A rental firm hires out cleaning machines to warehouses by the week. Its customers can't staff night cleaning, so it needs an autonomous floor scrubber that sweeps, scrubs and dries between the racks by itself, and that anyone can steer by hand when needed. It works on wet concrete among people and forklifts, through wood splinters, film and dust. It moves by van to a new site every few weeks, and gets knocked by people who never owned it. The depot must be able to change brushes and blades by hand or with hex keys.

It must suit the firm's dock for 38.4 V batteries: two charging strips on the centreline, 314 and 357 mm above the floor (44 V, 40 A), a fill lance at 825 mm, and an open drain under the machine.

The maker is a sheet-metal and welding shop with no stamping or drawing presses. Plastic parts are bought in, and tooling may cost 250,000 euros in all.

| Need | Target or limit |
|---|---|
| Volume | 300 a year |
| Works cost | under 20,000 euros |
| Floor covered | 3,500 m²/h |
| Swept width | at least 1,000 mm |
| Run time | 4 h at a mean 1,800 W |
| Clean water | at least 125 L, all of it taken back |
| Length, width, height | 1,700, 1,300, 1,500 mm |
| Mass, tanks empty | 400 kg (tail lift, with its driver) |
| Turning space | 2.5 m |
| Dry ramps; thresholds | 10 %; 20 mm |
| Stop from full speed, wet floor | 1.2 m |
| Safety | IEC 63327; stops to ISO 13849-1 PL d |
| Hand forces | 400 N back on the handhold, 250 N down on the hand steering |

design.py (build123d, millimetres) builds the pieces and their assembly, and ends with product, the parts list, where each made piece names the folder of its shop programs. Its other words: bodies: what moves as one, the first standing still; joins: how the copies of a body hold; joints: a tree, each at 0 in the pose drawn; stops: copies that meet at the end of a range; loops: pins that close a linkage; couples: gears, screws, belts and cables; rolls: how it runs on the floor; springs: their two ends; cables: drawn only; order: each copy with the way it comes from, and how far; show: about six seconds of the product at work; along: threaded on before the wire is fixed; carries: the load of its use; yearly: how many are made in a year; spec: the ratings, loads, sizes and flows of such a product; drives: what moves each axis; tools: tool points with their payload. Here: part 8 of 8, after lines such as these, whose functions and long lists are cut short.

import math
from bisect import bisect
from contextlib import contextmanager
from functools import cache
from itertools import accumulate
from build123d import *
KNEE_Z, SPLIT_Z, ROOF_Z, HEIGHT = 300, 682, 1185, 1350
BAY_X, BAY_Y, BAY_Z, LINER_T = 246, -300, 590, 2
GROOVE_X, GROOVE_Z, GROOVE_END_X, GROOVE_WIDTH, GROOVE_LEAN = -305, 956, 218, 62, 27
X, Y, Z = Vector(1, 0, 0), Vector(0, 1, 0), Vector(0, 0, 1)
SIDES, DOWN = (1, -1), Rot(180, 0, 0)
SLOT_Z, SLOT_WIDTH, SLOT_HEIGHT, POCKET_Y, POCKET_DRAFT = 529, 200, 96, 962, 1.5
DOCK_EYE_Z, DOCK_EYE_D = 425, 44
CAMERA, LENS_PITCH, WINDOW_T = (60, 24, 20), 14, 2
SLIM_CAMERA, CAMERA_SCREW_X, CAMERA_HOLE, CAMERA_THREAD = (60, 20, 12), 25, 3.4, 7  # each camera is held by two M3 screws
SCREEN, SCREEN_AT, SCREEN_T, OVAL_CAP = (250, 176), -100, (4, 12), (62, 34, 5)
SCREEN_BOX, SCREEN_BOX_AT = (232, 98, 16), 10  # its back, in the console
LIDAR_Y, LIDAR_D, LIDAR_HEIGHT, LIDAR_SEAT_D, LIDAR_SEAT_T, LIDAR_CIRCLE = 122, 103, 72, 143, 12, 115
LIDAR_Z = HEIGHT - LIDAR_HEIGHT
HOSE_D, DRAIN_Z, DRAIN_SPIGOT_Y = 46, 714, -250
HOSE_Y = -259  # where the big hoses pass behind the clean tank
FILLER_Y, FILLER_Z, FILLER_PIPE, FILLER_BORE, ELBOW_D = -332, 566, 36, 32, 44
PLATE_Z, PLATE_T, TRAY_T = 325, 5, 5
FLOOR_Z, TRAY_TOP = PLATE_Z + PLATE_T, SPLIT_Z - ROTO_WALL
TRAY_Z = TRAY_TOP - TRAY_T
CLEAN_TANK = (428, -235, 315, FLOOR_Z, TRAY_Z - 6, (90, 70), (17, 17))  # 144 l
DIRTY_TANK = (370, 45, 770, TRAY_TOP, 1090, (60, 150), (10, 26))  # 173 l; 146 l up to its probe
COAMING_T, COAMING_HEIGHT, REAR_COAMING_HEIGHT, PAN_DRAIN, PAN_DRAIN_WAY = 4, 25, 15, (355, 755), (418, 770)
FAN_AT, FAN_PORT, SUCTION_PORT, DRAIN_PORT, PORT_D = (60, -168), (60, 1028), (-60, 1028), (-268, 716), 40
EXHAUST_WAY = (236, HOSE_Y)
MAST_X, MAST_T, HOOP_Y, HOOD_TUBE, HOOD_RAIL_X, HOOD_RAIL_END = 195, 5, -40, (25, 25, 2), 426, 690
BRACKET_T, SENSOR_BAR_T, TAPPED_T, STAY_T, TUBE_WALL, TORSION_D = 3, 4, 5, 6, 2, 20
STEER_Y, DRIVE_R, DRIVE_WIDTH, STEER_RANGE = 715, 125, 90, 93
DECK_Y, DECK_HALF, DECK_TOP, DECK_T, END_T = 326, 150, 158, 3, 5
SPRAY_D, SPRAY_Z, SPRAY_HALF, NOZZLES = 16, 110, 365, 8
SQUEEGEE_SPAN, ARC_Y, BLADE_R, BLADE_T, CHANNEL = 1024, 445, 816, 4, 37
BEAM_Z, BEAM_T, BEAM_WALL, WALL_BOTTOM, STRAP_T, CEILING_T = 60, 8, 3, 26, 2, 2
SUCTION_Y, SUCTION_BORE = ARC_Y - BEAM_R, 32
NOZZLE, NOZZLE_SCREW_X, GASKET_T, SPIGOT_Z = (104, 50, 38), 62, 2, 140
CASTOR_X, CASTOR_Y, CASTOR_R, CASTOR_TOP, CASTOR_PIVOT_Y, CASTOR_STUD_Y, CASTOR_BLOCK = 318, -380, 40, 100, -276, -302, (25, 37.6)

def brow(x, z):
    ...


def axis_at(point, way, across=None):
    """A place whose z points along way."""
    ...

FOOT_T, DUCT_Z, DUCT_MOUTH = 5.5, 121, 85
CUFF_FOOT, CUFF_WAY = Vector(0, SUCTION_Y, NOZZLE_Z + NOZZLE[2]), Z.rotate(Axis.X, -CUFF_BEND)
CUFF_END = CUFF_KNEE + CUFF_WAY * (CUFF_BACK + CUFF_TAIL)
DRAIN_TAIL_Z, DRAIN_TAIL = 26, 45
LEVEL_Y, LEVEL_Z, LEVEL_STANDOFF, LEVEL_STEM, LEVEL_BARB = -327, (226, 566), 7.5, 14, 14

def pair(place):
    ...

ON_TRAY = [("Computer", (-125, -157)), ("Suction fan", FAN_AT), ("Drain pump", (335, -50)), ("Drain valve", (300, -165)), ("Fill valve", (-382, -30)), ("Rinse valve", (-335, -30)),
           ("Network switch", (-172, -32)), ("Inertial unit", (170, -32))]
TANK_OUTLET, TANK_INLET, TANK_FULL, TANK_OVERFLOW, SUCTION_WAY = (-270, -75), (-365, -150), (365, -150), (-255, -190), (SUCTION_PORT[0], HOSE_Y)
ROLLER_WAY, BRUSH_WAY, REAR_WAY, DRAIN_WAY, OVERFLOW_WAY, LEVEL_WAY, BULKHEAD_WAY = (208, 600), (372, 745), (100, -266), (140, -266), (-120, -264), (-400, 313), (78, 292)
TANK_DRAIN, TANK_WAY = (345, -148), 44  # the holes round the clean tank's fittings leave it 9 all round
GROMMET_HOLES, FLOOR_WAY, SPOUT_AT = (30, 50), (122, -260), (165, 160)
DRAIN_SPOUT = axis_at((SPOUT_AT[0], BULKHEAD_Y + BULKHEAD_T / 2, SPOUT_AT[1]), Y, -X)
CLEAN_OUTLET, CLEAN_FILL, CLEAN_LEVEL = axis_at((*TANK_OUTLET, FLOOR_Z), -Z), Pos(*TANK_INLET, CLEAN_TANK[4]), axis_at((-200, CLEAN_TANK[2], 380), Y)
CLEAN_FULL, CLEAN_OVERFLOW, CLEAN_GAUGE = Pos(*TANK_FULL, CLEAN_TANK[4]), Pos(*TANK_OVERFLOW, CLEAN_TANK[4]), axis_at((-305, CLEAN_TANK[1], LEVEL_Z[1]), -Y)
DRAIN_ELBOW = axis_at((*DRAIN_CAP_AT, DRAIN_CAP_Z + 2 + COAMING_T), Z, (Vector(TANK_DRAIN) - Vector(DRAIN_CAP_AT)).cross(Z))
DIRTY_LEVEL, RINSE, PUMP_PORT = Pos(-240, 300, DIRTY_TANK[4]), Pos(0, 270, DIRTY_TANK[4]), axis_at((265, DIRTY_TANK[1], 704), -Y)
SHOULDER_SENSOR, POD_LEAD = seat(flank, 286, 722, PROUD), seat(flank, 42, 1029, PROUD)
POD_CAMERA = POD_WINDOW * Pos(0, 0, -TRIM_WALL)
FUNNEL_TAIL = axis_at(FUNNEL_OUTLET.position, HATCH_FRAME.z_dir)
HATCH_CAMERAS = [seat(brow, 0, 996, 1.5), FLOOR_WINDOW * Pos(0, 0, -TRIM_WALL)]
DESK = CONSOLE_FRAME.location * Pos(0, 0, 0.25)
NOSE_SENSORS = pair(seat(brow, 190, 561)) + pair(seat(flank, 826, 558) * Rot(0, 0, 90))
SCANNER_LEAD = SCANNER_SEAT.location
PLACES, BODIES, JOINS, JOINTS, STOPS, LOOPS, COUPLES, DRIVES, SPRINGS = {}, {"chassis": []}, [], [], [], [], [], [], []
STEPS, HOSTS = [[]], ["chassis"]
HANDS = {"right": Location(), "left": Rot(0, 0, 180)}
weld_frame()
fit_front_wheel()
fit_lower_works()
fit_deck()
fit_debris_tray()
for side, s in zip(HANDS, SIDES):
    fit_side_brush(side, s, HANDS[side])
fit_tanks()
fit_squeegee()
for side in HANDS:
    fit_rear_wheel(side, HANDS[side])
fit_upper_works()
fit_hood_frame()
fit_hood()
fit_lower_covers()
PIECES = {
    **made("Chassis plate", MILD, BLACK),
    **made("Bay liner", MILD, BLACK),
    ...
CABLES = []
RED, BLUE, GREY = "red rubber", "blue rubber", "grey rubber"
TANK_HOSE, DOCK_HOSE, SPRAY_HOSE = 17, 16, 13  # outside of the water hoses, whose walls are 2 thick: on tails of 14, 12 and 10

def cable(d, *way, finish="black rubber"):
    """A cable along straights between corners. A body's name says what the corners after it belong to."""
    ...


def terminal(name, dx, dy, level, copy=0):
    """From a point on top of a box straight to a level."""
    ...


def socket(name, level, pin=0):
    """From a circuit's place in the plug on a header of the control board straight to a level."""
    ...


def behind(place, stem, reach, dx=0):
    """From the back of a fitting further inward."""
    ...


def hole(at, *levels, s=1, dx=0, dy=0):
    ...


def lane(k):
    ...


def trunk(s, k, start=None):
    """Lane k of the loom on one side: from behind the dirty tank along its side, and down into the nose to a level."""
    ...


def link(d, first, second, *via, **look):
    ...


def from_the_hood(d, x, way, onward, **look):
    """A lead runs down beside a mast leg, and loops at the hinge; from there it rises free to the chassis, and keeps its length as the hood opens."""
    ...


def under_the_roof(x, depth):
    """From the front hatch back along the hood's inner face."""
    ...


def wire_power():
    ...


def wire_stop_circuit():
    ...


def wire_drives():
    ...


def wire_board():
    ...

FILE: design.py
def wire_sensors():
    link(4, terminal("Inertial unit", 0, 0, 765), terminal("Computer", 78, 30, 765), (0, -92, 768))
    link(6, terminal("Network switch", 20, 0, 790), terminal("Computer", -5, 45, 790))
    link(6, terminal("Network switch", -5, 10, lane(6)), behind(SCANNER_LEAD, 0, 45, -3), (-177, 28, lane(6)), *trunk(-1, 6, 620)[1:], (-100, 917, SLOT_Z))
    over_the_shelf = lambda x: [(x, -72, 1121), (x, -72, 1060)]
    computer = lambda x, dy: terminal("Computer", x - dict(ON_TRAY)["Computer"][0], dy, 830)[::-1]
    from_the_hood(6, -168, [(0, LIDAR_Y - 32, LIDAR_Z), (0, LIDAR_Y - 32, 1121), *over_the_shelf(-168)], terminal("Network switch", 4, 0, 844)[::-1])
    from_the_hood(6, -114, behind(DESK * Pos(-100, SCREEN_AT + SCREEN_BOX_AT), SCREEN_BOX[2], 60), computer(-114, 10))
    for x, camera, place in zip((-150, -159), pair(POD_CAMERA), pair(POD_LEAD)):
        from_the_hood(4, x, [*behind(camera, SLIM_CAMERA[2], 16), *behind(place, 3, 45), (math.copysign(300, place.position.X), -18, 1062), (x, -18, 1062), (x, -70, 1062)], computer(x, 0))
    for k, (place, size) in enumerate(zip(HATCH_CAMERAS, (CAMERA, SLIM_CAMERA))):
        x = -132 - 9 * k
        from_the_hood(4, x, [*behind(place, size[2], 45), *under_the_roof(264 + 6 * k, 14)[k:], (110, 30 - 6 * k, 1121), *over_the_shelf(x)], computer(x, 20))
    # The sensor bus has the board in its middle: one arm runs to the shoulders, the other from sensor to sensor round the nose.
    right, left = ([*behind(place, 14, 22), (s * HOOD_RAIL_X, -20, 720), (s * HOOD_RAIL_X, -20, 800), (s * 350, -20, 1062)] for s, place in zip(SIDES, pair(SHOULDER_SENSOR)))
    from_the_hood(4, 168, [*right, (168, -20, 1062), (168, -70, 1062)], [(168, -60, 872), *socket("sensor bus", 872, 1)[::-1]])
    link(4, ["hood", *right], left)
    front_right, front_left, side_right, side_left = (behind(place, 14, 25) for place in NOSE_SENSORS)
    eye = behind(axis_at(brow(0, DOCK_EYE_Z), Y), 24, 22)
    link(4, socket("sensor bus", lane(5)), side_right, *trunk(1, 5, 620))
    link(4, side_right, front_right, (330, 920, 560))
    link(4, front_right, eye, (130, 1000, 450))
    link(4, eye, front_left, (-130, 1000, 455))
    link(4, front_left, side_left, (-330, 920, 560))


def lay_hoses():
    """Every hose is pushed on to a tail at both ends, save those that end open under the chassis, and is held there by a worm-drive clip."""
    port = lambda at, y: [(at[0], DIRTY_TANK[1] - 30, at[1]), (at[0], y, at[1])]
    rise = CUFF_END + CUFF_WAY * ((HOSE_Y - CUFF_END.Y) / CUFF_WAY.Y)
    # The suction hose, and the one to the drain hose on the hood, are stretch hoses (1 to 3): they take up the squeegee's lift and swing, and the hood's opening.
    cable(45, *port(SUCTION_PORT, HOSE_Y), (*SUCTION_WAY, 570), (0, HOSE_Y, 440), rise, finish=GREY)
    CABLES[-1]["through"][-1:] = [["chassis", [0, HOSE_Y, PLATE_Z], list(-Z)], ["squeegee beam", [round(v, 1) for v in CUFF_END], [round(v, 3) for v in -CUFF_WAY]]]
    link(45, port(FAN_PORT, -100)[:1], terminal("Suction fan", 0, 0, FAN_PORT[1]), finish=GREY)
    cable(45, *port(DRAIN_PORT, -50), "hood", (GROOVE_X, -190, DRAIN_Z), (GROOVE_X, DRAIN_SPIGOT_Y, DRAIN_Z))
    cable(45, *hole(EXHAUST_WAY, TRAY_TOP + DUCT_MOUTH, PLATE_Z - 2), finish=GREY)
    cable(32, *hole(TANK_DRAIN, FLOOR_Z - 30, DRAIN_ELBOW.position.Z + DRAIN_TAIL_Z), (DRAIN_ELBOW * Pos(0, DRAIN_TAIL, DRAIN_TAIL_Z)).position, finish=BLUE)
    for s in SIDES:
        cable(25, *hole(PAN_DRAIN, TRAY_Z - 28, 590, s=s), *hole(PAN_DRAIN_WAY, 420, PLATE_Z - 25, s=s), finish=GREY)
    cable(DOCK_HOSE, "hood", *behind(FUNNEL_TAIL, 24, 55), (140, 900, 800), *under_the_roof(246, 20), (84, 5, 1121), (-94, -80, 1121), (-94, -150, 985), (-94, -300, 835), (-94, -347, 700), (-94, -238, 700),
          "chassis", (-94, -203, 907), (-332, -88, 890), *terminal("Fill valve", 10, 0, 890)[::-1], finish=BLUE)
    link(TANK_HOSE, terminal("Fill valve", -10, -15, 785), behind(CLEAN_FILL * DOWN, 24, 96), finish=BLUE)
    link(10, terminal("Fill valve", -10, 14, 790), terminal("Rinse valve", 10, 14, 790), finish=BLUE)
    link(SPRAY_HOSE, terminal("Rinse valve", -8, -14, 900), behind(RINSE * DOWN, 18, 45), (-290, 15, 960), (-270, 20, 1090), (-240, 200, 1135), finish=BLUE)
    # The clean tank breathes and overflows through this one, which is open under the chassis.
    cable(25, *behind(CLEAN_OVERFLOW * DOWN, 28, 90), *hole(OVERFLOW_WAY, CLEAN_TANK[4] + 118, PLATE_Z - 25), finish=BLUE)
    cable(TANK_HOSE, *behind(CLEAN_OUTLET * DOWN, 24, 55), (TANK_OUTLET[0], -130, 251), finish=BLUE)
    barb = [(-BAY_X - LEVEL_STEM - LEVEL_BARB - run, LEVEL_Y) for run in (0, 22)]
    cable(10, *((*at, LEVEL_Z[0]) for at in (*barb, (barb[1][0], -285))), (-270, -225, 268), (-270, -190, 268), finish=BLUE)
    cable(10, *((*at, LEVEL_Z[1]) for at in barb), *behind(CLEAN_GAUGE * DOWN, 16, 25)[::-1], finish=BLUE)
    link(12, terminal("Water valve", 0, 0, 192), terminal("Dosing pump", 20, 33, 192), (-200, -66, 192), (200, -66, 192), finish=BLUE)
    inlet = (SPRAY_HALF + 18, SPRAY_Y, SPRAY_Z)
    cable(SPRAY_HOSE, *terminal("Dosing pump", -20, 33, 207), (104, -100, 207), (88, -90, 296), (88, 270, 296), (90, 350, 240), "deck", (110, 455, 195), (428, SPRAY_Y + 10, 195), (428, SPRAY_Y + 10, SPRAY_Z), inlet, finish=BLUE)
    cable(TANK_HOSE, *behind(PUMP_PORT * DOWN, 24, 88), (300, -80, 704), finish=GREY)
    cable(TANK_HOSE, (310, -95, 712), (310, -140, 712), finish=GREY)
    cable(DOCK_HOSE, (280, -165, 725), (200, -165, 725), *hole(DRAIN_WAY, 725, 520), *hole(FLOOR_WAY, 400, 280, dx=13), (152, -212, 204), (SPOUT_AT[0], -120, SPOUT_AT[1]), (DRAIN_SPOUT * Pos(0, 0, -26)).position, finish=GREY)

# Supply rails
#   38.4 V, 150 A: battery, whose own switch the key turns on and off; 150 A fuse, two main contactors in series; to the traction controller, from there to the
#     cleaning controller, and through the 15 A branch fuse to the steering servo. Up to both controllers each pole is a single core of 25 mm2.
#   24 V, 20 A: its converter, behind the 30 A fuse. Switched, 15 A, through the stop relay: the board's four actuator bridges, both pumps and four valves.
#     Permanent, 5 A: safety controller, scanner and drop sensors, contactor and relay coils, the board's logic, lights and charging contactor. Each of the board's outputs has its own fuse.
#   12 V, 2 A: the board's regulator, on the permanent 24 V; hand wheel, three level switches, and the bus of ultrasonic and docking sensors.
#   12 V, 12 A: its converter; computer, and through it the switch, roof lidar, screen, cameras and inertial unit.
#   Charging, 44 V 40 A: the two contacts, dead until the board closes the charging contactor; 50 A fuse. A flat battery is charged at its own socket, behind the service door.
# Drivers and inputs
#   Traction controller: wheel motor (two single cores of 10 mm2, 80 A peak) and its brake, through the steering ring; the steering servo's return and CAN (12 A).
#   Cleaning controller: two roller motors and the fan (2 x 4 mm2, 35 A peak each), two side brush motors (2 x 1 mm2, 6 A); its CAN comes from the traction controller.
#   Control board: four actuators with their potentiometers (2 A each), dosing and drain pump, water, fill, rinse and drain valve, lights, charging contactor;
#     level switches (clean low, clean full, dirty full), the sensor bus (RS-485); CAN to the hand wheel, the drives and the computer.
#   Safety controller, each on two channels: stop button, safety edge, the scanner's protective field, the front and the rear cascade of drop sensors, the wheel's
#     encoder and the hold-to-run travel switch; key (manual, automatic, reset). It picks the scanner's field by the encoder's speed, and guards each speed limit.
# Stops
#   Emergency stop, by the button, the edge, or a fault in any channel: both main contactors and the stop relay drop, and their mirror contacts are read back.
#     All drives and pumps lose their power and the brake closes. It latches until the key resets it; in the manual position the machine then backs off at a crawl.
#   Protective stop, by the scanner's field or a drop sensor: safe torque off at the traction and cleaning controllers and the steering servo, and the brake closes.
#     The contactors stay in. 2 s after the field is clear and the cameras agree, the machine goes on by itself, the first 2 m at a crawl; from a drop it only backs away.
# Speeds, with 0.1 s of delay and a wet floor's friction of 0.3
#   1.35 m/s ahead: with 35 % of the weight in front it stops in 1020; the drop sensors look 1170 ahead of the front wheel, and the field reaches 1500 ahead of the bumper.
#   0.5 m/s astern: it stops in 185.
#   0.2 m/s, the crawl, also whenever it steers more than 45 degrees: with 35 % of the weight in front it stops in 39, just within the edge's 40 of overtravel.
SPRAY_Y = DECK_Y + DECK_HALF + SPRAY_D / 2
wire_power()
wire_stop_circuit()
wire_drives()
wire_board()
wire_sensors()
lay_hoses()

FLOWS = [{"of": "water", "bar": 0.04, "in": [0, FILLER_Y, SPLIT_Z], "out": [*TANK_OUTLET, FLOOR_Z - 18], "bore": 9},
         {"of": "water", "bar": 0.04, "in": [0, FILLER_Y, SPLIT_Z], "out": [*TANK_DRAIN, FLOOR_Z - 24], "bore": 20},
         {"of": "water", "bar": 2, "in": [SPRAY_HALF + 14, SPRAY_Y, SPRAY_Z], "out": [22 - SPRAY_HALF, SPRAY_Y, SPRAY_Z - SPRAY_D / 2 + TUBE_WALL], "bore": 1.5},
         {"of": "air", "bar": 0.15, "in": [0, SUCTION_Y, WALL_BOTTOM + 5], "out": [0, SUCTION_Y, SPIGOT_Z - 6], "bore": 28}]
LIFTS = {"deck lift": 45, "squeegee lift": 20, "right brush lift": 12, "left brush lift": 12}


def sweeping(seconds):
    return {"rear roller": 900 * seconds, "front roller": -900 * seconds, "right brush": 500 * seconds, "left brush": -500 * seconds}


def travelling(angle):
    """The drive wheel's turn, and that of the squeegee's castors."""
    return {"traction": angle, **{side + " castor": angle * DRIVE_R / CASTOR_R for side in HANDS}}


product = {
    "name": "Autonomous floor scrubber",
    "yearly": 300,
    "pieces": PIECES,
    "bodies": BODIES,
    "joins": JOINS,
    "joints": JOINTS,
    "stops": STOPS,
    "loops": LOOPS,
    "couples": COUPLES,
    "drives": DRIVES,
    "springs": SPRINGS,
    "cables": CABLES,
    "rolls": {"along": [0, 1, 0], "driven_by": "traction",
              "wheels": [["traction", "Drive wheel-1"], ["right wheel", "Rear tyre-1"], ["left wheel", "Rear tyre-2"]]},
    "tools": [{"on": "Clean tank-1", "at": [0, 40, 500], "payload_kg": 140}],
    "carries": [{"on": ["Upper tray-1"], "newtons": 1700}],
    "order": STEPS[0],
    "show": [
        {"move": LIFTS, "seconds": 0.8},
        {"light": True, "move": {name: 0 for name in LIFTS}, "seconds": 1},
        {"move": {**travelling(-400), **sweeping(1.5)}, "seconds": 1.5, "steady": True},
        {"move": {"steering": 50, "hand wheel": 180, "squeegee": -5, **sweeping(2.5)}, "seconds": 1, "steady": True},
        {"move": {"steering": -50, "hand wheel": -180, "squeegee": 5, **sweeping(3.7)}, "seconds": 1.2, "steady": True},
        {"move": {"steering": 0, "hand wheel": 0, "squeegee": 0, **sweeping(4.3)}, "seconds": 0.6, "steady": True},
        {"move": {**travelling(-700), **sweeping(5.4)}, "seconds": 1.1, "steady": True},
    ],
    "spec": {"size": [SQUEEGEE_SPAN + 136, None, HEIGHT], "grams": 400000, "volts": 38.4, "watts": 1800, "run_hours": 4, "flows": FLOWS,
             "loads": [{"on": "Grab handle-1", "newtons": 400, "way": [0, -1, 0]}, {"on": "Hand wheel-1", "newtons": 250, "way": [0, 0, -1]}]},
}
